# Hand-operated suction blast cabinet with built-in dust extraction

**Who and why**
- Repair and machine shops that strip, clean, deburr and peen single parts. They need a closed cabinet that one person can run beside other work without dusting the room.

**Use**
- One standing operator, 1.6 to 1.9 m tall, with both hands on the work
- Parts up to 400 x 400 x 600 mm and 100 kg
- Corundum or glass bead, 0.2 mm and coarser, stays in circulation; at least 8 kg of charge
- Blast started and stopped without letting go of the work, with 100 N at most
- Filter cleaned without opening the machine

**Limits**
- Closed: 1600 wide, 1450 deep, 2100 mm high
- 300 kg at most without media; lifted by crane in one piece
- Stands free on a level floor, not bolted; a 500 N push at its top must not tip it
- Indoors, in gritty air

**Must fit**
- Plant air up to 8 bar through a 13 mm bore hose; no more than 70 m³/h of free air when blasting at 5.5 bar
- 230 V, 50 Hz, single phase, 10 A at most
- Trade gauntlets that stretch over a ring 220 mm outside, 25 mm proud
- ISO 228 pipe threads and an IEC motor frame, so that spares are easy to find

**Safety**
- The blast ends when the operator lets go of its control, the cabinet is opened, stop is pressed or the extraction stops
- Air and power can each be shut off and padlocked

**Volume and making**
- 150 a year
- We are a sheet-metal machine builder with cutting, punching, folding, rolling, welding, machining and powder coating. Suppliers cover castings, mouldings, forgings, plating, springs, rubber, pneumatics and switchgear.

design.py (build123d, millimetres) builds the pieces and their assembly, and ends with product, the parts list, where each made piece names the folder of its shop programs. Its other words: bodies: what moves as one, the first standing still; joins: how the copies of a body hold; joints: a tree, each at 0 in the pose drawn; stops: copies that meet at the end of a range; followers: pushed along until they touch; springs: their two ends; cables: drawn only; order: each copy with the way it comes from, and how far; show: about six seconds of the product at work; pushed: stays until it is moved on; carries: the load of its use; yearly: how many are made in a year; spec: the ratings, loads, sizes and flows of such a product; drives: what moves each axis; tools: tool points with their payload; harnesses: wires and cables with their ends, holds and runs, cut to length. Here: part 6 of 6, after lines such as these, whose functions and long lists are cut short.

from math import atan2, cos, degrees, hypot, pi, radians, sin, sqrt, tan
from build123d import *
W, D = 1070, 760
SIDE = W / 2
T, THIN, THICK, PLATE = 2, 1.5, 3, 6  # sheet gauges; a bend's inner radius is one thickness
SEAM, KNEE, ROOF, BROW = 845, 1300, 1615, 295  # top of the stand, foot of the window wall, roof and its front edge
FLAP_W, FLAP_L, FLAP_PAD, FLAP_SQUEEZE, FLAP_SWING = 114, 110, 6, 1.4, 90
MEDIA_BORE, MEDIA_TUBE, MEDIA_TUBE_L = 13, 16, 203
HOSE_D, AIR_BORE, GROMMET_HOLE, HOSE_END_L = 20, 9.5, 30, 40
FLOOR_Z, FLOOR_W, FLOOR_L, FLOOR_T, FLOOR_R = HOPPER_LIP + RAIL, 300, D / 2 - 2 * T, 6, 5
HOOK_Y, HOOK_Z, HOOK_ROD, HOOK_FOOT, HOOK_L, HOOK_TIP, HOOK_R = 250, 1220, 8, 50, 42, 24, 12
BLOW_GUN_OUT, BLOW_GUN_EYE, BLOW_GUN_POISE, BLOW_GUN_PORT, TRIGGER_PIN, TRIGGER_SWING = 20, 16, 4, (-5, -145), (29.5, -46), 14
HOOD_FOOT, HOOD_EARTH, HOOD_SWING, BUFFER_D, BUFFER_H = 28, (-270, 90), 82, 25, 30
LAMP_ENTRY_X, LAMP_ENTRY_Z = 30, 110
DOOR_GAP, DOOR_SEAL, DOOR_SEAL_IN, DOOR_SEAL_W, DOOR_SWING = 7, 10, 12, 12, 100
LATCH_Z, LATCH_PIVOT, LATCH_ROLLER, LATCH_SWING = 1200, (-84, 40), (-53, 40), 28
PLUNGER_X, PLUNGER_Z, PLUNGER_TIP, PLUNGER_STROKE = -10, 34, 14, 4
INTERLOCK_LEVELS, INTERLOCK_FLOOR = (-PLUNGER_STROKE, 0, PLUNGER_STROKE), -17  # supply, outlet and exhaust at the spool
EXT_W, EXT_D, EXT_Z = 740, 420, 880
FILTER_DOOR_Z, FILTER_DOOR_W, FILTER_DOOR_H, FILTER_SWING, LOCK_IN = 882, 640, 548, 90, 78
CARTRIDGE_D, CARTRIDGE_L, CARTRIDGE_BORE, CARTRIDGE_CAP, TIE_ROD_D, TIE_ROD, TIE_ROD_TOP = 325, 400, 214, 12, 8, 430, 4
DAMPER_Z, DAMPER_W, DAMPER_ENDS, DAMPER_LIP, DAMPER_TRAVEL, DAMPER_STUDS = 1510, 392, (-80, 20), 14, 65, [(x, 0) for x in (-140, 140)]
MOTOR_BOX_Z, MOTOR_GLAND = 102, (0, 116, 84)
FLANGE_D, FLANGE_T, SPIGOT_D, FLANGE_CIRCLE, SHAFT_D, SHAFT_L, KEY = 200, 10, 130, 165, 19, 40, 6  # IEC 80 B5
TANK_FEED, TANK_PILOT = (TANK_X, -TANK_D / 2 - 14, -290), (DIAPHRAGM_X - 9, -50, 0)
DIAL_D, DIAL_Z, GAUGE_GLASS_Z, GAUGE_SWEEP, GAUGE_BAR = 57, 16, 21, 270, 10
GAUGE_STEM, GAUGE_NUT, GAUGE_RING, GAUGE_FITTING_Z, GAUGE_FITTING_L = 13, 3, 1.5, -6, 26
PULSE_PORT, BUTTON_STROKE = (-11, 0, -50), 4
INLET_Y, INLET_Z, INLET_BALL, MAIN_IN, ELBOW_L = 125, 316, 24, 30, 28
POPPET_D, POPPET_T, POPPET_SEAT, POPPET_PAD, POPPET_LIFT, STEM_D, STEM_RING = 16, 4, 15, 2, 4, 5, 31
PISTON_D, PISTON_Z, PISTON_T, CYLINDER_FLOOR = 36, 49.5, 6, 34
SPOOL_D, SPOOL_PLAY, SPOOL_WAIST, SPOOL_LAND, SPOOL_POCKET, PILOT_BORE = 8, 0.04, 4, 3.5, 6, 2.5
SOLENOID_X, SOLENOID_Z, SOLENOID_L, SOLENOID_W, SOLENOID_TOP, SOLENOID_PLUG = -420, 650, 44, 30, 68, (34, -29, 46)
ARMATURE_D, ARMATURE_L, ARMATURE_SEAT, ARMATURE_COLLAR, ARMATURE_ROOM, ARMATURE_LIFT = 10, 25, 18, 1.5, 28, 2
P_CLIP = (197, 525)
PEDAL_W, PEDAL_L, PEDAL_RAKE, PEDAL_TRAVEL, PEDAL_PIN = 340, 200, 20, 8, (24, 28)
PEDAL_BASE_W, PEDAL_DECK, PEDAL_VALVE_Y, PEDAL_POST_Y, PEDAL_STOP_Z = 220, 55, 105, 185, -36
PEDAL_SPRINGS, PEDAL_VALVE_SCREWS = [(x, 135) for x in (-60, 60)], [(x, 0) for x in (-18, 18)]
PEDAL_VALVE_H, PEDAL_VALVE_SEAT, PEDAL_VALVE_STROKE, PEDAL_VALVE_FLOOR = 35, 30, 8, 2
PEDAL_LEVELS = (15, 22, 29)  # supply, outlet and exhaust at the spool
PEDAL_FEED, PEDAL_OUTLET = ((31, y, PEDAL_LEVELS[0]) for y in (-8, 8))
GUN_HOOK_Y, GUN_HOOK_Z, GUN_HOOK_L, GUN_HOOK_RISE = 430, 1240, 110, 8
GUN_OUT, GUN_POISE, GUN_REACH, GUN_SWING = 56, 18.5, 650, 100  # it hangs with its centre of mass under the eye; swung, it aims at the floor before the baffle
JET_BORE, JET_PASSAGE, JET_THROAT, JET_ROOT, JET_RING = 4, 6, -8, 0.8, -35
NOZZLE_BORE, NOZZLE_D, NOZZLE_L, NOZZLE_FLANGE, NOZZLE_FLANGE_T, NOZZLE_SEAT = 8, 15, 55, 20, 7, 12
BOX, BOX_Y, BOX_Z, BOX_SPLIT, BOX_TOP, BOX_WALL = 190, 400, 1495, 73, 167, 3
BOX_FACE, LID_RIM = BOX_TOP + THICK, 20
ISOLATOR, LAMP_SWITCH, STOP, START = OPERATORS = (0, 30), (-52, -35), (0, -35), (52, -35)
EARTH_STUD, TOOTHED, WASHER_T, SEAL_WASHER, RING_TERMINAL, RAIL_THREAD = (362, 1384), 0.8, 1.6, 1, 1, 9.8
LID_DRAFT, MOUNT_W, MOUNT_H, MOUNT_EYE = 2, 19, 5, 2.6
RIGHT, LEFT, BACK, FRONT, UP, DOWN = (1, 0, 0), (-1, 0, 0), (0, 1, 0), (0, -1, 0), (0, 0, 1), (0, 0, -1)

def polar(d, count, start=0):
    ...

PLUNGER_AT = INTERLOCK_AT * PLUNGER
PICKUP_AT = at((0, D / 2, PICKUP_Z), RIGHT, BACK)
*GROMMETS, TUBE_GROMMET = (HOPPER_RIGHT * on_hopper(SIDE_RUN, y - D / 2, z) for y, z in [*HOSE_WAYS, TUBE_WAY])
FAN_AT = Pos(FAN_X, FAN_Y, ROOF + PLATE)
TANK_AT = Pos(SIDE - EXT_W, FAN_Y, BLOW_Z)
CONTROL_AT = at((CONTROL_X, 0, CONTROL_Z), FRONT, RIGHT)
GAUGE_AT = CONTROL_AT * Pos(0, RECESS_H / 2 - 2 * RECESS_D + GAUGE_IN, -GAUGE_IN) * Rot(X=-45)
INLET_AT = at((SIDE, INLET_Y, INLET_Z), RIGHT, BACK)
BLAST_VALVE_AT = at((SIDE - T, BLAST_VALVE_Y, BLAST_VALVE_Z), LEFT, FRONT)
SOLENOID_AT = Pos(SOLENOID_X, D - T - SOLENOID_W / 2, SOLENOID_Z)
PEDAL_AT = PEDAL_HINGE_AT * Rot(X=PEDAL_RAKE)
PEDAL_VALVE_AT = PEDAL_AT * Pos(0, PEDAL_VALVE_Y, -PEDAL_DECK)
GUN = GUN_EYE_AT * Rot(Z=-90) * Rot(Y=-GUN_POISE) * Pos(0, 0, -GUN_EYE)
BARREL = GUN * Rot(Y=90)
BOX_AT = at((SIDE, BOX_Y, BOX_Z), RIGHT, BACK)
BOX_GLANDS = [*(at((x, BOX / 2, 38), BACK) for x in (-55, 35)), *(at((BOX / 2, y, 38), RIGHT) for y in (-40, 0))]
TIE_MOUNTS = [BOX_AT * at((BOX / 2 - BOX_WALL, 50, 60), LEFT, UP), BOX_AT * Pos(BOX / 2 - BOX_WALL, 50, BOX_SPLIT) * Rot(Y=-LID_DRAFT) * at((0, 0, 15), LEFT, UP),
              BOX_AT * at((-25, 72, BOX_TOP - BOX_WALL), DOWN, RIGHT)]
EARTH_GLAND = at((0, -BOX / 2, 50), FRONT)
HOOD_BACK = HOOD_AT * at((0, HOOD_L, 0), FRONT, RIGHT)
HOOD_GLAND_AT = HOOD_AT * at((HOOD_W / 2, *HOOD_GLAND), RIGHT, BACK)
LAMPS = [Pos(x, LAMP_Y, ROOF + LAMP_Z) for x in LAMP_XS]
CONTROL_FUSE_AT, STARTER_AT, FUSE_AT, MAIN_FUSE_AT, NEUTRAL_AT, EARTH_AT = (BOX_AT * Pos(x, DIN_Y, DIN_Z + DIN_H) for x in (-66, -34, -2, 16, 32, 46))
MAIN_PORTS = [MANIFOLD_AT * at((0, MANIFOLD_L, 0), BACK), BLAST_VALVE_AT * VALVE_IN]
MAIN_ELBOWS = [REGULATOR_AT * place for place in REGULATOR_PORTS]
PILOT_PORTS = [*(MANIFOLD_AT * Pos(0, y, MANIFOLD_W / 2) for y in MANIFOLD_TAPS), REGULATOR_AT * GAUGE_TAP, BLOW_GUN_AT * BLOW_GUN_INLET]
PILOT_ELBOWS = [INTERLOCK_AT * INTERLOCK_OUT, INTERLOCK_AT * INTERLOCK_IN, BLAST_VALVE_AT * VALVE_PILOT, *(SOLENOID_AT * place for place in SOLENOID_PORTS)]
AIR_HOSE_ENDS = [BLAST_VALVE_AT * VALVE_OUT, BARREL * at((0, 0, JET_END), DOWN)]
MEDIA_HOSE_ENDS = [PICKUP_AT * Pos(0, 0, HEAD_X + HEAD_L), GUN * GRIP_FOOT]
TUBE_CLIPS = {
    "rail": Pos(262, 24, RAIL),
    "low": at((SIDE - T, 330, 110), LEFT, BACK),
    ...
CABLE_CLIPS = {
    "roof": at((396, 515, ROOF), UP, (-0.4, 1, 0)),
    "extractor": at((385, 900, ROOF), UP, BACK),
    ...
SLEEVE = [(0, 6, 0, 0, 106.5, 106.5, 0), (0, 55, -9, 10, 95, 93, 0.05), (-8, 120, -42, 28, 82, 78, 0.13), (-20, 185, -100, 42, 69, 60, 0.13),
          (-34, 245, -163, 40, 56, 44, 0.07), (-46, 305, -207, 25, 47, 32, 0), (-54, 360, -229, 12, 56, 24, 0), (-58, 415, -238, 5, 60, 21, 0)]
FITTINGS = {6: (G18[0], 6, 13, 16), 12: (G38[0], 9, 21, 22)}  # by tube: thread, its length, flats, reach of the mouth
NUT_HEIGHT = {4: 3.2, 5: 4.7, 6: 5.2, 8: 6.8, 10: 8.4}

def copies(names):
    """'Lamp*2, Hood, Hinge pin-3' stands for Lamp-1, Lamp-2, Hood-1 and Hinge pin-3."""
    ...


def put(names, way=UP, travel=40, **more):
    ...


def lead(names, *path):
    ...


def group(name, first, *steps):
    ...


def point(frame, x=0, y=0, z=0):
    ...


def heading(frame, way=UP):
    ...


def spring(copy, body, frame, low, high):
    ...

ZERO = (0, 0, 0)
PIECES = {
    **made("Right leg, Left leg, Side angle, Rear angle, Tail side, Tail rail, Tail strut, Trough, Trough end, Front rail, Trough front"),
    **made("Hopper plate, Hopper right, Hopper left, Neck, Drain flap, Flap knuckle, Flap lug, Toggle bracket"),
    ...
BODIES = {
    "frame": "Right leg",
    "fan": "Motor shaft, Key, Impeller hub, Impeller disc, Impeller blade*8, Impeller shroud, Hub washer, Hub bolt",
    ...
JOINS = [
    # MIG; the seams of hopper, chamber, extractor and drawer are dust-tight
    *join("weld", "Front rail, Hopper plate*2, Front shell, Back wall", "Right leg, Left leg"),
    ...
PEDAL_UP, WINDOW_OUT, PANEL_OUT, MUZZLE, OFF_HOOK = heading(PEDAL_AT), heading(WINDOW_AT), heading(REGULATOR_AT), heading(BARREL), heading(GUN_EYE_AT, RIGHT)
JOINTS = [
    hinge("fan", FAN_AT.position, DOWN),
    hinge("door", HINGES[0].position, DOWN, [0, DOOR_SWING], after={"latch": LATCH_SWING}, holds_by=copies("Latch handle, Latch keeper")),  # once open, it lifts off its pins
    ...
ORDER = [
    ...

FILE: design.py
    group("sieve", "Sieve", put("Sieve handle")),
    group("front floor", "Work floor-1", put("Notch trim-1", BACK, 80)), group("rear floor", "Work floor-2", put("Notch trim-2", FRONT, 80)),
    *(lead(name, (0, 0, 25), (0, inward, 0), (-1200, 0, 0)) for name, inward in (("@front floor", 150), ("@rear floor", -150), ("Left floor-1", 150), ("Left floor-2", -150))),
    lead("@sieve", (0, 0, 400), (-850, 0, 0)),
    group("front hatch", "Floor hatch-1", put("Hatch rib-1", DOWN)), group("rear hatch", "Floor hatch-2", put("Hatch rib-2", DOWN)),
    lead("@front hatch", (0, 0, 45), (0, 150, 0), (-850, 0, 0)), lead("@rear hatch", (0, 0, 45), (0, -150, 0), (-850, 0, 0)),
    group("jet", "Air jet", put("Jet O-ring", MUZZLE, 60)),
    group("gun", "Gun body", put("@jet", -MUZZLE, 60), put("Jet set screw", heading(GUN)), put("Nozzle", MUZZLE), put("Nozzle holder", MUZZLE, 60),
          put("Air hose end-2", -MUZZLE), put("Media hose end-2", heading(MEDIA_HOSE_ENDS[1]))),
    lead("@gun", OFF_HOOK * GUN_HOOK_L, (-W, 0, 0)),
    group("blow gun", "Blow gun, Blow gun trigger", put("Pilot fitting-5", DOWN)),
    lead("@blow gun", (0, 0, (BLOW_GUN_EYE - HOOK_ROD) / 2), (BLOW_GUN_OUT - HOOK_L, 0, 0), (-40, 0, 40), (-W, 0, 0)),
    group("window", "Window panel", put("Window bar*2", -WINDOW_OUT), put("Window rubber", WINDOW_OUT), put("Window pane", WINDOW_OUT), put("Window seal", -WINDOW_OUT)),
    put("Window spacer*4", WINDOW_OUT), put("@window", WINDOW_OUT), put("Window washer*4", WINDOW_OUT), put("Window nut*4", WINDOW_OUT),
    put("Lamp rubber"), put("Lamp pane"),
    group("hood", "Hood", put("Hood earth stud", BACK), put("Hood clinch nut*4", FRONT), put("Hood right end", RIGHT), put("Hood left end", LEFT),
          lead("Lamp*2, Lamp bulb*2, Lamp glass*2, Lamp gasket*2", (0, -10, 0), (0, 0, -160)),
          put("Lamp screw*4", BACK), put("Lamp washer*4", FRONT, 12), put("Lamp nut*4", FRONT, 12), put("Hood gland", RIGHT), put("Hood gland nut", LEFT),
          put("Hood earth washer", FRONT), put("Hood earth nut-1", FRONT), put("Hood earth nut-2", FRONT)),
    lead("@hood", (0, -10, 0), (0, 0, 40)), put("Hood screw*4", BACK), put("Hood buffer*2"), put("Catch washer"), put("Hood catch"), put("Catch nut"),
    *(lead(name, *((side * (a[0] - b[0]), a[1] - b[1], a[2] - b[2]) for a, b in zip(SLEEVE, SLEEVE[1:])), (0, -150, 0))
      for name, side in (("Right gauntlet", 1), ("Left gauntlet", -1))),
    put("Gauntlet clip*2", FRONT),

    # Extractor
    group("impeller", "Impeller disc", put("Impeller hub"), put("Impeller blade*8", DOWN), put("Impeller shroud", DOWN)),
    group("fan unit", "Motor case, Motor shaft", put("Motor plate", DOWN, 60), put("Flange bolt*4", DOWN, 60), put("Key", RIGHT, 20),
          *(lead(f"{name}-{k + 1}", (0, 0, 16), (x, y, 0)) for k, (x, y) in enumerate(polar(FLANGE_CIRCLE, 4, 45)) for name in ("Flange washer", "Flange nut")),
          put("@impeller", DOWN, 60), put("Hub washer", DOWN, 60), put("Hub bolt", DOWN, 80)),
    put("@fan unit", UP, 110), put("Motor plate washer*6"), put("Motor plate nut*6"),
    put("Damper", LEFT, 60), put("Damper washer*2", LEFT), put("Damper wing nut*2", LEFT),
    group("tank", "Pulse tank, Pulse diaphragm", put("Safety valve", UP, 100), put("Drain cock, Drain cock lever", DOWN),
          put("Gauge case-2, Gauge dial-2, Gauge needle-2, Gauge glass-2", LEFT)),
    put("Pulse hose", LEFT), put("Pulse hose clip*2", LEFT, 100), put("@tank", LEFT, 400), put("Tank nut*4", LEFT),
    group("cartridge", "Cartridge, Cartridge gasket", put("Tie rod", DOWN, TIE_ROD), put("Tie rod seal", DOWN), put("Cartridge washer", DOWN), put("Cartridge wing nut", DOWN),
          put("Rod spider", UP, 100), put("Spider nut", UP, 100)),
    lead("@cartridge", (0, 0, -60), (0, EXT_D, 0)),  # the last of its way up, the rod is screwed into the pulse cone
    group("drawer", "Dust drawer", put("Drawer side*2", UP, 100)),
    put("@drawer", BACK, 480),

    # Doors
    put("Hinge washer*4"),
    group("filter door", "Filter door tray", put("Filter door stile-1, Lock sleeve", FRONT), put("Filter door skin", FRONT), put("Hinge knuckle-3, Hinge knuckle-4", RIGHT),
          put("Filter door seal", FRONT), put("Lock body, Lock handle", BACK, 60), put("Lock nut", FRONT), put("Lock cam", FRONT), put("Lock screw", FRONT)),
    lead("@filter door", (0, 0, 40), (0, 120, 0)),
    group("door", "Door tray", put("Latch bar", RIGHT), put("Door stile-1", RIGHT), put("Door skin", RIGHT), put("Hinge knuckle*2", BACK),
          put("Door seal, Door liner", RIGHT)),
    lead("@door", (0, 0, 40), (-120, 0, 0)),
    put("Latch body, Latch handle", LEFT), put("Latch screw*4", LEFT, 80), put("Latch keeper", FRONT, 60), put("Keeper screw*2", LEFT, 110),
    group("striker", "Striker bolt", put("Striker nut-1", LEFT), put("Door striker", LEFT), put("Striker nut-2", LEFT)),
    put("@striker", LEFT, 140), put("Striker screw*2", LEFT),

    # Starter box
    group("box", "Box base", put("DIN rail", RIGHT, 80), put("Rail screw*2", RIGHT, 80), put("Box gland*2"), put("Box gland nut*2", DOWN, 15),
          put("Box gland-3, Box gland-4", BACK), put("Box gland nut-3, Box gland nut-4", FRONT, 15), put("Earth gland", DOWN), put("Earth gland nut", UP, 15),
          put("Tie mount-1", FRONT, 15), put("Control fuse, Motor starter, Lamp fuse, Main fuse, Neutral terminal, Earth terminal", RIGHT, 80)),
    put("@box", RIGHT), put("Box washer*4", RIGHT, 110), put("Box nut*4", RIGHT, 110), put("Earth washer", RIGHT), put("Earth nut-1", RIGHT), put("Earth nut-2", RIGHT),
    *(put(f"Cable clip-{k + 1}", heading(place), 20) for k, place in enumerate(CABLE_CLIPS.values())),
    group("lid", "Box lid, Box gasket", put("Switch plate", RIGHT), put("Isolator plate, Isolator knob", RIGHT), put("Lamp switch bezel, Lamp switch knob", RIGHT), put("Stop bezel, Stop button", RIGHT),
          put("Start bezel, Start button", RIGHT), put("Isolator, Make contact*2, Break contact, Tie mount-2, Tie mount-3", LEFT, 110)),
    put("@lid", RIGHT, 60), put("Lid screw*4", RIGHT, 120),
]


def end(copy, frame, spot, way=UP, by="fitting", **more):
    return {"on": copy, "by": by, "at": point(frame, *spot), "out": heading(frame, way), **more}


def hold(copy, frame, spot=ZERO, way=UP):
    return {"by": copy, "at": point(frame, *spot), "along": heading(frame, way)}


def clip(name, lane):
    piece, places, d = ("Tube clip", TUBE_CLIPS, 6) if name in TUBE_CLIPS else ("Cable clip", CABLE_CLIPS, 8)
    return hold(f"{piece}-{list(places).index(name) + 1}", places[name], (0, lane * (d / 2 + 1), d / 2 + 2), RIGHT)


def port(unit, fitting):
    """The mouth of a fitting or hose end that is screwed into a unit."""
    piece, k = fitting.rsplit("-", 1)
    places, spot, way = {"Main fitting": (MAIN_PORTS, (0, 0, FITTINGS[12][3]), UP), "Main elbow": (MAIN_ELBOWS, (FITTINGS[12][3] + 4, 0, 16), RIGHT),
                         "Pilot fitting": (PILOT_PORTS, (0, 0, FITTINGS[6][3]), UP), "Pilot elbow": (PILOT_ELBOWS, (FITTINGS[6][3] + 4, 0, 16), RIGHT),
                         "Air hose end": (AIR_HOSE_ENDS, (0, 0, HOSE_END_L), UP), "Media hose end": (MEDIA_HOSE_ENDS, (0, 0, HOSE_END_L), UP),
                         "Gauge fitting": ([GAUGE_AT], (0, 0, GAUGE_FITTING_Z - GAUGE_FITTING_L), DOWN)}[piece]
    return end(f"{unit}-1", places[int(k) - 1], spot, way, drawn=fitting, fitted_in_place=True)


def hose(name, stock, first, *via, cover=None):
    """One hose from end to end; between them stand free lengths, holds and points that it is led through. A cover guards it from its last hold on."""
    *via, last = via
    holds = {f"h{k}": v for k, v in enumerate(via) if isinstance(v, dict)}
    runs = [["a", *(f"h{k}" if isinstance(v, dict) else v for k, v in enumerate(via)), "b"]]
    if cover:
        k = runs[0].index(list(holds)[-1])
        runs = [runs[0][:k + 1], {"via": runs[0][k:], "cover": cover}]
    return {"name": name, "after": "Tank nut-1", "ends": {"a": first, "b": last}, "holds": holds, "cables": [{**stock, "from": "a", "to": "b"}], "runs": runs}


MAIN_TUBE, PILOT_TUBE, BLAST_HOSE = {"kind": "blue PU hose 12x8", "d": 12}, {"kind": "blue PU hose 6x4", "d": 6}, {"kind": "black rubber hose 20x13", "d": HOSE_D}
HOSES = [
    hose("Regulator feed", MAIN_TUBE, port("Manifold", "Main fitting-1"), 445, (465, 435, 410), hold("P clip-1", Pos(SIDE - T, *P_CLIP), (-8, 0, -17), BACK),
         150, port("Regulator", "Main elbow-1")),
    hose("Blast valve feed", MAIN_TUBE, port("Regulator", "Main elbow-2"), 455, (420, 250, 300), port("Blast valve", "Main fitting-2")),
    hose("Gauge line", PILOT_TUBE, port("Regulator", "Pilot fitting-4"), 190, (440, 105, 570), port("Gauge case", "Gauge fitting-1")),
    hose("Gun air", BLAST_HOSE, port("Blast valve", "Air hose end-1"), 480, hold("Hose grommet-2", GROMMETS[1], (0, 0, -1)),
         1250, (410, 400, 860), (395, 330, 970), (360, 170, 940), (420, 70, 925), (480, 130, 1040), port("Air jet", "Air hose end-2"), cover="sleeve"),
    hose("Gun media", BLAST_HOSE, port("Pickup head", "Media hose end-1"), 405, (440, 380, 560), hold("Hose grommet-1", GROMMETS[0], (0, 0, -1)),
         1040, (380, 400, 860), (400, 470, 930), (330, 520, 930), (260, 430, 960), (290, 300, 960), (400, 300, 930), (450, 410, 960), port("Gun body", "Media hose end-2"), cover="sleeve"),
    hose("Door valve feed", PILOT_TUBE, port("Manifold", "Pilot fitting-1"), 315, clip("taps", -1), 475, clip("rear right", 1), 515, clip("rear left", 1),
         405, (-470, 690, 745), clip("left rear", 1), 395, clip("left front", 1), 120, port("Door valve", "Pilot elbow-2")),
    hose("Solenoid feed", PILOT_TUBE, port("Door valve", "Pilot elbow-1"), 120, clip("left front", -1), 390, clip("left rear", -1), 225, port("Solenoid valve", "Pilot elbow-4")),
    hose("Pedal feed", PILOT_TUBE, port("Solenoid valve", "Pilot elbow-5"), 185, (-350, 680, 680), clip("rear left", -1),
         515, clip("rear right", -1), 500, clip("riser", 1), 540, (520, 560, 140), clip("low", 1), 475, clip("rail", -1),
         220, (150, 36, 8), clip("pedal", -1), 95, end("Pedal valve-1", PEDAL_VALVE_AT, PEDAL_FEED, RIGHT)),
    hose("Blast pilot", PILOT_TUBE, end("Pedal valve-1", PEDAL_VALVE_AT, PEDAL_OUTLET, RIGHT), 110, clip("pedal", 1), 215, (150, 46, 8), clip("rail", 1),
         525, (315, 55, 52), (390, 220, 130), port("Blast valve", "Pilot elbow-3")),
    hose("Tank feed", PILOT_TUBE, port("Manifold", "Pilot fitting-2"), 295, clip("taps", 1), 435, clip("pulse right", -1), 300, clip("pulse left", -1),
         415, (-240, 760, 790), clip("back wall", -1), 350, end("Pulse tank-1", TANK_AT, TANK_FEED, FRONT)),
    hose("Blow gun feed", PILOT_TUBE, port("Manifold", "Pilot fitting-3"), 430, (490, 335, 660), hold("Tube grommet-1", TUBE_GROMMET, (0, 0, -1)),
         715, (435, 345, 885), (440, 280, 920), (430, 190, 900), (480, 140, 900), (510, 210, 935), port("Blow gun", "Pilot fitting-5"), cover="sleeve"),
    hose("Pulse pilot", PILOT_TUBE, end("Pulse button valve-1", CONTROL_AT * Pos(0, 0, -T), PULSE_PORT, DOWN), 830, (490, 330, 640), (460, 570, 660), clip("pulse right", 1),
         300, clip("pulse left", 1), 400, (-230, 760, 795), clip("back wall", 1), 650, (-290, 805, 1180), end("Pulse tank-1", TANK_AT, TANK_PILOT, FRONT)),
]


def screws(copy, frame, spot, way=UP, pitch=9, row=RIGHT):
    return end(copy, frame, spot, way, "ferrule", row=heading(frame, row), pitch=pitch)


def contact(copy, spot):
    return screws(copy, BOX_AT * Pos(*spot, BOX_TOP - BOX_WALL), (0, -8, -38), DOWN, 16)


def starter_row(y, names):
    """A row of the starter's terminals, by their marks."""
    return {**screws("Motor starter-1", STARTER_AT, (0, y, 52), pitch=7), "pins": {name: point(STARTER_AT, 7 * (k - 2.5), y, 52) for k, name in enumerate(names.split())}}


def in_box(*spot, way=RIGHT):
    return {"at": point(BOX_AT, *spot), "along": heading(BOX_AT, way)}


# Supply: 230 V 50 Hz, 6.2 A, by the 3 x 1.5 cord to the two-pole isolator and the 10 A main fuse; the cord's plug is left out
# Fan motor, 4.9 A: main fuse, contactor, overload relay with its three poles in series, 3 x 1.5 cable over the roof.
# Lamps, 1.3 A: main fuse, 2 A lamp fuse, lamp switch, 3 x 1.5 silicone cable to the hood and on from lamp to lamp.
# Contactor coil A1-A2: main fuse, 2 A control fuse, overload contact 95-96, stop button, start button with the holding contact 13-14 beside it.
# Solenoid valve, 0.05 A: beside that coil, by a 3 x 1.5 cable round the extractor's back. Stop, isolator, overload or fuse end the blast with the fan.
# Pilot air: manifold, door valve, solenoid valve, pedal valve, blast valve.
# Earth: cord, rail terminal, then motor, lamps, solenoid valve, the stud in the hood and the stud on the cabinet.
GLANDS = [BOX_AT * place for place in BOX_GLANDS]
LIVE, NEUTRAL, EARTH, CONTROL = "1.5 mm2 brown", "1.5 mm2 blue", "1.5 mm2 green-yellow", "0.75 mm2 red"


def mains_cable(first, last, live, neutral, amps, kind="3x1.5 cable"):
    return {"kind": kind, "d": 8, "from": first, "to": last, "cores": [[live, "1", "1", "brown", amps], [neutral, "2", "2", "blue", amps], ["PE", "3", "3", "green-yellow", 0]]}


WIRING = [
    {"name": "Starter box", "after": "Cable clip-10",
     "ends": {
         "cord": {"by": "open", "at": point(CABLE_CLIPS["cord end"], 35, -5, 6), "out": FRONT, "fitted_in_place": True},
         **{name: {"by": "strip", "at": point(place, z=-14), "along": heading(place, DOWN)} for name, place in zip(("lamp cores", "motor cores", "cord cores", "valve cores"), GLANDS)},
         "motor": end("Motor case-1", FAN_AT, MOTOR_GLAND, DOWN, "screw", fitted_in_place=True),
         "valve": end("Solenoid valve-1", SOLENOID_AT, SOLENOID_PLUG, RIGHT, "screw", fitted_in_place=True),
         "lamp": end("Lamp-1", LAMPS[0], (LAMP_ENTRY_X, 0, LAMP_ENTRY_Z), RIGHT, "screw", fitted_in_place=True, after="Hood gland nut-1"),
         "isolator in": screws("Isolator-1", BOX_AT, (0, ISOLATOR[1] + 26, 128), BACK, 14),
         "isolator out": screws("Isolator-1", BOX_AT, (24, ISOLATOR[1], 128), RIGHT, 14, BACK),
         "starter in": starter_row(33, "A1 L1 L2 L3 13 A2"),
         "starter out": starter_row(-65, "95 T1 T2 T3 14 96"),
         "control in": screws("Control fuse-1", CONTROL_FUSE_AT, (0, 33, 42)),
         "control out": screws("Control fuse-1", CONTROL_FUSE_AT, (0, -33, 42)),
         "fuse in": screws("Lamp fuse-1", FUSE_AT, (0, 33, 42)),
         "fuse out": screws("Lamp fuse-1", FUSE_AT, (0, -33, 42)),
         "main in": screws("Main fuse-1", MAIN_FUSE_AT, (0, -33, 42)),
         "main out": screws("Main fuse-1", MAIN_FUSE_AT, (0, 33, 42)),
         "neutral": screws("Neutral terminal-1", NEUTRAL_AT, (0, 0, 34), row=BACK),
         "earth": screws("Earth terminal-1", EARTH_AT, (0, 0, 34), row=BACK),
         "lamp switch": contact("Make contact-1", LAMP_SWITCH),
         "stop": contact("Break contact-1", STOP),
         "start": contact("Make contact-2", START)},
     "holds": {
         **{f"gland {k + 1}": hold(f"Box gland-{k + 1}", place, (0, 0, 10)) for k, place in enumerate(GLANDS)},
         "hood gland": hold("Hood gland-1", HOOD_GLAND_AT, (0, 0, 10)),
         "roof clip": clip("roof", -1), "extractor clip": clip("extractor", 1), "motor clip": clip("motor", 1),
         "lamp edge": clip("roof edge", 1), "motor edge": clip("roof edge", -1), "cord clip": clip("cord", -1), "end clip": clip("cord end", -1),
         **{f"valve {name}": clip(name, 1) for name in ("cord", "cord end", "back right", "back left", "side high", "side low")},
         "lid": {"tie": "Tie mount-3", "at": point(TIE_MOUNTS[2], z=MOUNT_H + 5.5), "along": heading(BOX_AT, RIGHT)}, "buttons": in_box(40, -5, 125, way=(0, -1, -1)),
         "left": in_box(-25, 72, 100), "top": in_box(35, 72, 100), "side": in_box(66, 5, 100, way=FRONT), "bottom": in_box(15, -62, 95, way=LEFT)},
     "runs": [
         ["cord", 35, "end clip", 450, "cord clip", 205, "gland 3", 24, "cord cores"],
         ["motor", 185, "motor clip", 300, "extractor clip", 400, "roof clip", 102, "motor edge", 145, (548, 432, ROOF + 24), "gland 2", 24, "motor cores"],
         ["lamp", 225, "hood gland", 310, (410, 590, ROOF + 20), (405, 530, ROOF + 6), (390, 475, ROOF + 6), "lamp edge", 175, (550, 362, ROOF + 22), "gland 1", 24, "lamp cores"],
         ["valve", 420, (-270, 725, 710), (-215, 790, 830), "valve side low", 470, "valve side high", 320, (-212, 1186, 1420), "valve back left", 480, "valve back right",
          205, (535, 1200, 1470), "valve cord end", 450, "valve cord", 205, "gland 4", 24, "valve cores"],
         *({"via": via, "cover": "sleeve"} for via in (["cord cores", 90, "side"], ["motor cores", 75, "top"], ["lamp cores", 80, "left"], ["valve cores", 120, "top"])),
         ["left", 65, "top", 80, "side", 95, "bottom"],
         ["left", 45, "starter in"], ["left", 55, "fuse in"], ["left", 65, "control in"], ["side", 65, "neutral"], ["side", 95, "earth"],
         ["top", 48, "main out"], ["bottom", 57, "main in"], ["bottom", 70, "starter out"], ["bottom", 60, "fuse out"], ["bottom", 130, "control out"],
         # The service loop lets the lid be wired face down beside the box, and hang on its cord clear of the rail
         {"via": ["left", 280, *(point(BOX_AT, *spot) for spot in ((-72, 45, 100), (-72, -5, 125), (-70, 45, 153))), "lid"], "cover": "spiral"},
         ["lid", 50, "isolator in"], ["lid", 105, "isolator out"], ["lid", 150, point(BOX_AT, 50, 50, 150), "buttons"],
         ["buttons", 120, "lamp switch"], ["buttons", 70, "stop"], ["buttons", 55, "start"]],
     "cables": [mains_cable("cord", "cord cores", "L", "N", 6.2), mains_cable("motor cores", "motor", "U1", "U2", 4.9),
                mains_cable("lamp cores", "lamp", "LAMP", "N1", 1.3, "3x1.5 silicone cable"), mains_cable("valve cores", "valve", "COIL", "N1", 0.05)],
     "wires": [
         ["L", "cord cores.1", "isolator in.1", LIVE, 6.2], ["N", "cord cores.2", "isolator in.2", NEUTRAL, 6.2], ["PE", "cord cores.3", "earth.1", EARTH],
         ["L0", "isolator out.1", "main in.1", LIVE, 6.2], ["L1", "main out.1", "starter in.L1", LIVE, 4.9], ["N1", "isolator out.2", "neutral.1", NEUTRAL, 6.2],
         ["L1", "main out.1", "fuse in.1", LIVE, 1.4], ["L1", "fuse in.1", "control in.1", LIVE, 0.1], ["N1", "neutral.2", "starter in.L3", NEUTRAL, 4.9],
         ["U0", "starter out.T1", "starter in.L2", LIVE, 4.9],
         ["U1", "starter out.T2", "motor cores.1", LIVE, 4.9], ["U2", "starter out.T3", "motor cores.2", NEUTRAL, 4.9], ["PE", "earth.2", "motor cores.3", EARTH],
         ["LF", "fuse out.1", "lamp switch.1", CONTROL, 1.3], ["LAMP", "lamp switch.2", "lamp cores.1", LIVE, 1.3],
         ["N1", "neutral.3", "lamp cores.2", NEUTRAL, 1.3], ["PE", "earth.3", "lamp cores.3", EARTH],
         ["CF", "control out.1", "starter out.95", CONTROL, 0.1], ["OL", "starter out.96", "stop.1", CONTROL, 0.1], ["RUN", "stop.2", "start.1", CONTROL, 0.1],
         ["RUN", "start.1", "starter in.13", CONTROL, 0.1], ["COIL", "start.2", "starter out.14", CONTROL, 0.1], ["COIL", "starter out.14", "starter in.A1", CONTROL, 0.1],
         ["N1", "starter in.A2", "neutral.4", "0.75 mm2 blue", 0.05],
         ["COIL", "starter in.A1", "valve cores.1", LIVE, 0.05], ["N1", "neutral.5", "valve cores.2", NEUTRAL, 0.05], ["PE", "earth.4", "valve cores.3", EARTH]]},
    {"name": "Lamp link", "after": "Lamp nut-1",
     "ends": {"a": end("Lamp-1", LAMPS[0], (-LAMP_ENTRY_X, 0, LAMP_ENTRY_Z), LEFT, "screw"), "b": end("Lamp-2", LAMPS[1], (LAMP_ENTRY_X, 0, LAMP_ENTRY_Z), RIGHT, "screw")},
     "runs": [["a", 175, "b"]], "cables": [mains_cable("a", "b", "LAMP", "N1", 0.65, "3x1.5 silicone cable")]},
    {"name": "Hood bond", "after": "Hood earth nut-1",
     "ends": {"a": end("Lamp-2", LAMPS[1], (-LAMP_ENTRY_X, 0, LAMP_ENTRY_Z), LEFT, "screw"),
              "b": end("Hood earth stud-1", HOOD_BACK, (*HOOD_EARTH, THIN + TOOTHED + NUT_HEIGHT[5]), BACK, "ring M5", row=FRONT)},
     "runs": [["a", 190, "b"]], "wires": [["PE", "a.3", "b.1", "1.5 mm2 green-yellow silicone"]]},
    {"name": "Earth bond", "after": "Earth nut-1",
     "ends": {"a": screws("Earth terminal-1", EARTH_AT, (0, -40, 22), FRONT),
              "b": end("Earth stud-1", Pos(SIDE + TOOTHED + NUT_HEIGHT[5], *EARTH_STUD), ZERO, DOWN, "ring M5", row=RIGHT)},
     "holds": {"gland": hold("Earth gland-1", BOX_AT * EARTH_GLAND, (0, 0, 8))},
     "runs": [["a", 95, "gland", 115, (SIDE + 28, 380, 1342), "b"]], "wires": [["PE", "a.1", "b.1", "4 mm2 green-yellow"]]},
]

SUPPLY_BAR, BLAST_BAR = 8, 5.5
product = {
    "name": "Manual injector blast cabinet",
    "yearly": 150,
    "pieces": PIECES,
    "bodies": {name: copies(names) for name, names in BODIES.items()},
    "joins": JOINS,
    "joints": JOINTS,
    "stops": [
        {"joint": "door", "at": DOOR_SWING, "between": copies("Door tray, Hinge lug-1")},
        {"joint": "latch", "at": 0, "between": copies("Latch handle, Latch body")},
        {"joint": "filter door", "at": FILTER_SWING, "between": copies("Filter door tray, Filter door lug-1")},
        {"joint": "pedal", "at": 0, "between": copies("Pedal stop screw, Pedal stop")},
        {"joint": "pedal", "at": PEDAL_TRAVEL, "between": copies("Pedal tread, Pedal stop")},
        *({"joint": "damper", "at": travel, "between": copies("Damper, Damper stud-1")} for travel in (0, DAMPER_TRAVEL)),
        {"joint": "hood", "at": 0, "between": copies("Hood right end, Front shell")},
        {"joint": "hood", "at": HOOD_SWING, "between": copies("Hood, Hood buffer-1")},
        {"joint": "drain", "at": FLAP_SWING, "between": copies("Drain flap, Flap lug-1")},
    ],
    "followers": [
        {"joint": "interlock", "between": copies("Door valve plunger, Striker bolt"), "toward": 1},
        {"joint": "toggle loop", "between": copies("Toggle loop, Drain flap"), "pushed": True},
        {"joint": "pedal valve", "between": copies("Pedal valve plunger, Pedal tread"), "toward": -1},
    ],

    "springs": [
        *(spring(f"Pedal spring-{k + 1}", "pedal", PEDAL_AT * Pos(x, y), -PEDAL_DECK, -THIN) for k, (x, y) in enumerate(PEDAL_SPRINGS)),
        spring("Door valve spring-1", "interlock", PLUNGER_AT, INTERLOCK_FLOOR, INTERLOCK_LEVELS[0] - SPOOL_LAND),
        spring("Pedal valve spring-1", "pedal valve", PEDAL_VALVE_AT, PEDAL_VALVE_FLOOR, PEDAL_LEVELS[1] - SPOOL_LAND),
        spring("Poppet spring-1", "blast valve", BLAST_VALVE_AT, CYLINDER_FLOOR, PISTON_Z),
        spring("Armature spring-1", "solenoid", SOLENOID_AT, ARMATURE_ROOM, ARMATURE_SEAT + ARMATURE_COLLAR),
    ],
    "drives": [{"joint": "fan", "by": copies("Motor case, Motor shaft"), "rated": 2.55, "peak": 6, "speed": 2800 * 6, "brake": False},
               {"joint": "solenoid", "by": copies("Solenoid valve, Solenoid armature"), "rated": 8, "peak": 12, "speed": 200, "brake": False}],
    "tools": [{"on": "Floor hatch-1", "at": [0, D / 2 - 10, FLOOR_Z + FLOOR_T], "payload_kg": 100},
              {"on": "Nozzle-1", "at": point(BARREL, z=NOZZLE_SEAT + NOZZLE_L), "payload_kg": 0}],
    "carries": [{"on": copies("Floor hatch*2"), "newtons": 1000}],
    "cables": [{"d": 2, "finish": "white plastic", "through": [  # the lid's retaining cord
        ["frame", point(TIE_MOUNTS[0], z=MOUNT_EYE), DOWN], ["frame", point(BOX_AT, 86, -18, BOX_SPLIT), RIGHT], ["frame", point(TIE_MOUNTS[1], z=MOUNT_EYE), UP]]}],
    "harnesses": HOSES + WIRING,
    "order": ORDER,
    "show": [
        {"move": {"latch": LATCH_SWING}, "seconds": 0.3},
        {"move": {"door": 95}, "seconds": 0.8},
        {"move": {"door": 0}, "seconds": 0.8},
        {"move": {"latch": 0, "isolator": 90, "lamp switch": 90, "air inlet": 90, "tank gauge": GAUGE_SWEEP * SUPPLY_BAR / GAUGE_BAR}, "seconds": 0.5},
        {"light": True, "seconds": 0.2},
        {"move": {"start": BUTTON_STROKE, "solenoid": ARMATURE_LIFT, "regulator": 180, "gauge": GAUGE_SWEEP * BLAST_BAR / GAUGE_BAR}, "seconds": 0.4},
        {"move": {"start": 0, "fan": 720, "gun.slide": GUN_REACH / 2, "gun.turn": GUN_SWING}, "seconds": 0.6, "steady": True},
        {"move": {"fan": 1440, "pedal": PEDAL_TRAVEL, "blast valve": POPPET_LIFT}, "seconds": 0.3, "steady": True},
        {"move": {"fan": 3600, "gun.slide": GUN_REACH}, "seconds": 0.9, "steady": True},
        {"move": {"fan": 5760, "gun.slide": GUN_REACH / 2}, "seconds": 0.9, "steady": True},
        {"move": {"fan": 6480, "pedal": 0, "blast valve": 0}, "seconds": 0.3, "steady": True},
        {"move": {"fan": 7920, "gun.slide": 0, "gun.turn": 0}, "seconds": 0.6, "steady": True},
    ],
    "spec": {
        "grams": 250000,
        "size": [1414, 1287, 1876],
        "volts": 230,
        "watts": 1350,
        "mates": [
            ["Motor plate-1", "IEC 80 B5 bell"],
            ["Impeller hub-1", "keyed hub 19"],
            ["Gun body-1", "G1/2 port", MEDIA_HOSE_ENDS[1].position, heading(MEDIA_HOSE_ENDS[1])],
            ["Air jet-1", "G3/8 port", AIR_HOSE_ENDS[1].position, heading(AIR_HOSE_ENDS[1])],
            ["Pickup head-1", "G1/2 port", MEDIA_HOSE_ENDS[0].position, RIGHT],
            ["Manifold-1", "G3/8 port", MAIN_PORTS[0].position, BACK],
            ["Switch plate-1", "22 hole", point(BOX_AT, *STOP, BOX_FACE), RIGHT],
        ],
        "flows": [
            {"of": "air", "bar": SUPPLY_BAR, "in": point(INLET_AT, z=66), "out": point(INLET_AT, z=-10), "open": {"air inlet": 90}, "shut": {"air inlet": 0}, "bore": 8},
            {"of": "air", "bar": SUPPLY_BAR, "in": point(INLET_AT, z=-10), "out": point(INLET_AT, 0, 11, INLET_BALL), "open": {"air inlet": 0}, "shut": {"air inlet": 90}, "bore": 2},
            {"of": "air", "bar": SUPPLY_BAR, "in": point(INLET_AT, z=-10), "out": point(MAIN_PORTS[0], z=20), "bore": 7},
            {"of": "air", "bar": BLAST_BAR, "in": point(MAIN_ELBOWS[0], 24, 0, 16), "out": point(MAIN_ELBOWS[1], 24, 0, 16), "bore": 5},
            {"of": "air", "bar": SUPPLY_BAR, "in": point(PILOT_ELBOWS[1], 18, 0, 16), "out": point(PILOT_ELBOWS[0], 18, 0, 16),
             "open": {"interlock": 0}, "shut": {"interlock": PLUNGER_STROKE}, "bore": 1.5},
            {"of": "air", "bar": SUPPLY_BAR, "in": point(PILOT_ELBOWS[3], 18, 0, 16), "out": point(PILOT_ELBOWS[4], 18, 0, 16),
             "open": {"solenoid": ARMATURE_LIFT}, "shut": {"solenoid": 0}, "bore": 1.5},
            {"of": "air", "bar": SUPPLY_BAR, "in": point(PEDAL_VALVE_AT * Pos(-2, 0), *PEDAL_FEED), "out": point(PEDAL_VALVE_AT * Pos(-2, 0), *PEDAL_OUTLET),
             "open": {"pedal valve": PEDAL_LEVELS[1] - PEDAL_LEVELS[0]}, "shut": {"pedal valve": 0}, "bore": 1.5},
            {"of": "air", "bar": BLAST_BAR, "in": point(MAIN_PORTS[1], z=20), "out": point(AIR_HOSE_ENDS[0], z=HOSE_END_L - 2),
             "open": {"blast valve": POPPET_LIFT}, "shut": {"blast valve": 0}, "bore": 2.5},
            {"of": "air", "bar": BLAST_BAR, "in": point(AIR_HOSE_ENDS[1], z=HOSE_END_L - 2), "out": point(BARREL, z=NOZZLE_SEAT + NOZZLE_L - 2), "bore": JET_BORE},
            {"of": "air", "bar": 0, "in": point(MEDIA_HOSE_ENDS[1], z=HOSE_END_L - 2), "out": point(BARREL, z=NOZZLE_SEAT + NOZZLE_L - 2), "bore": 3},
            {"of": "air", "bar": 0, "in": point(PICKUP_AT, z=-4), "out": point(MEDIA_HOSE_ENDS[0], z=HOSE_END_L - 2), "bore": MEDIA_BORE},
        ],
        "work": [{"drive": "pedal", "by": "foot", "out": "pedal valve", "travel": 7, "newtons": 30}],
        "loads": [{"in": "Manifold-1", "bar": SUPPLY_BAR}, {"in": "Air jet-1", "bar": SUPPLY_BAR}, {"in": "Blow pipe-1", "bar": SUPPLY_BAR}],
    },
}
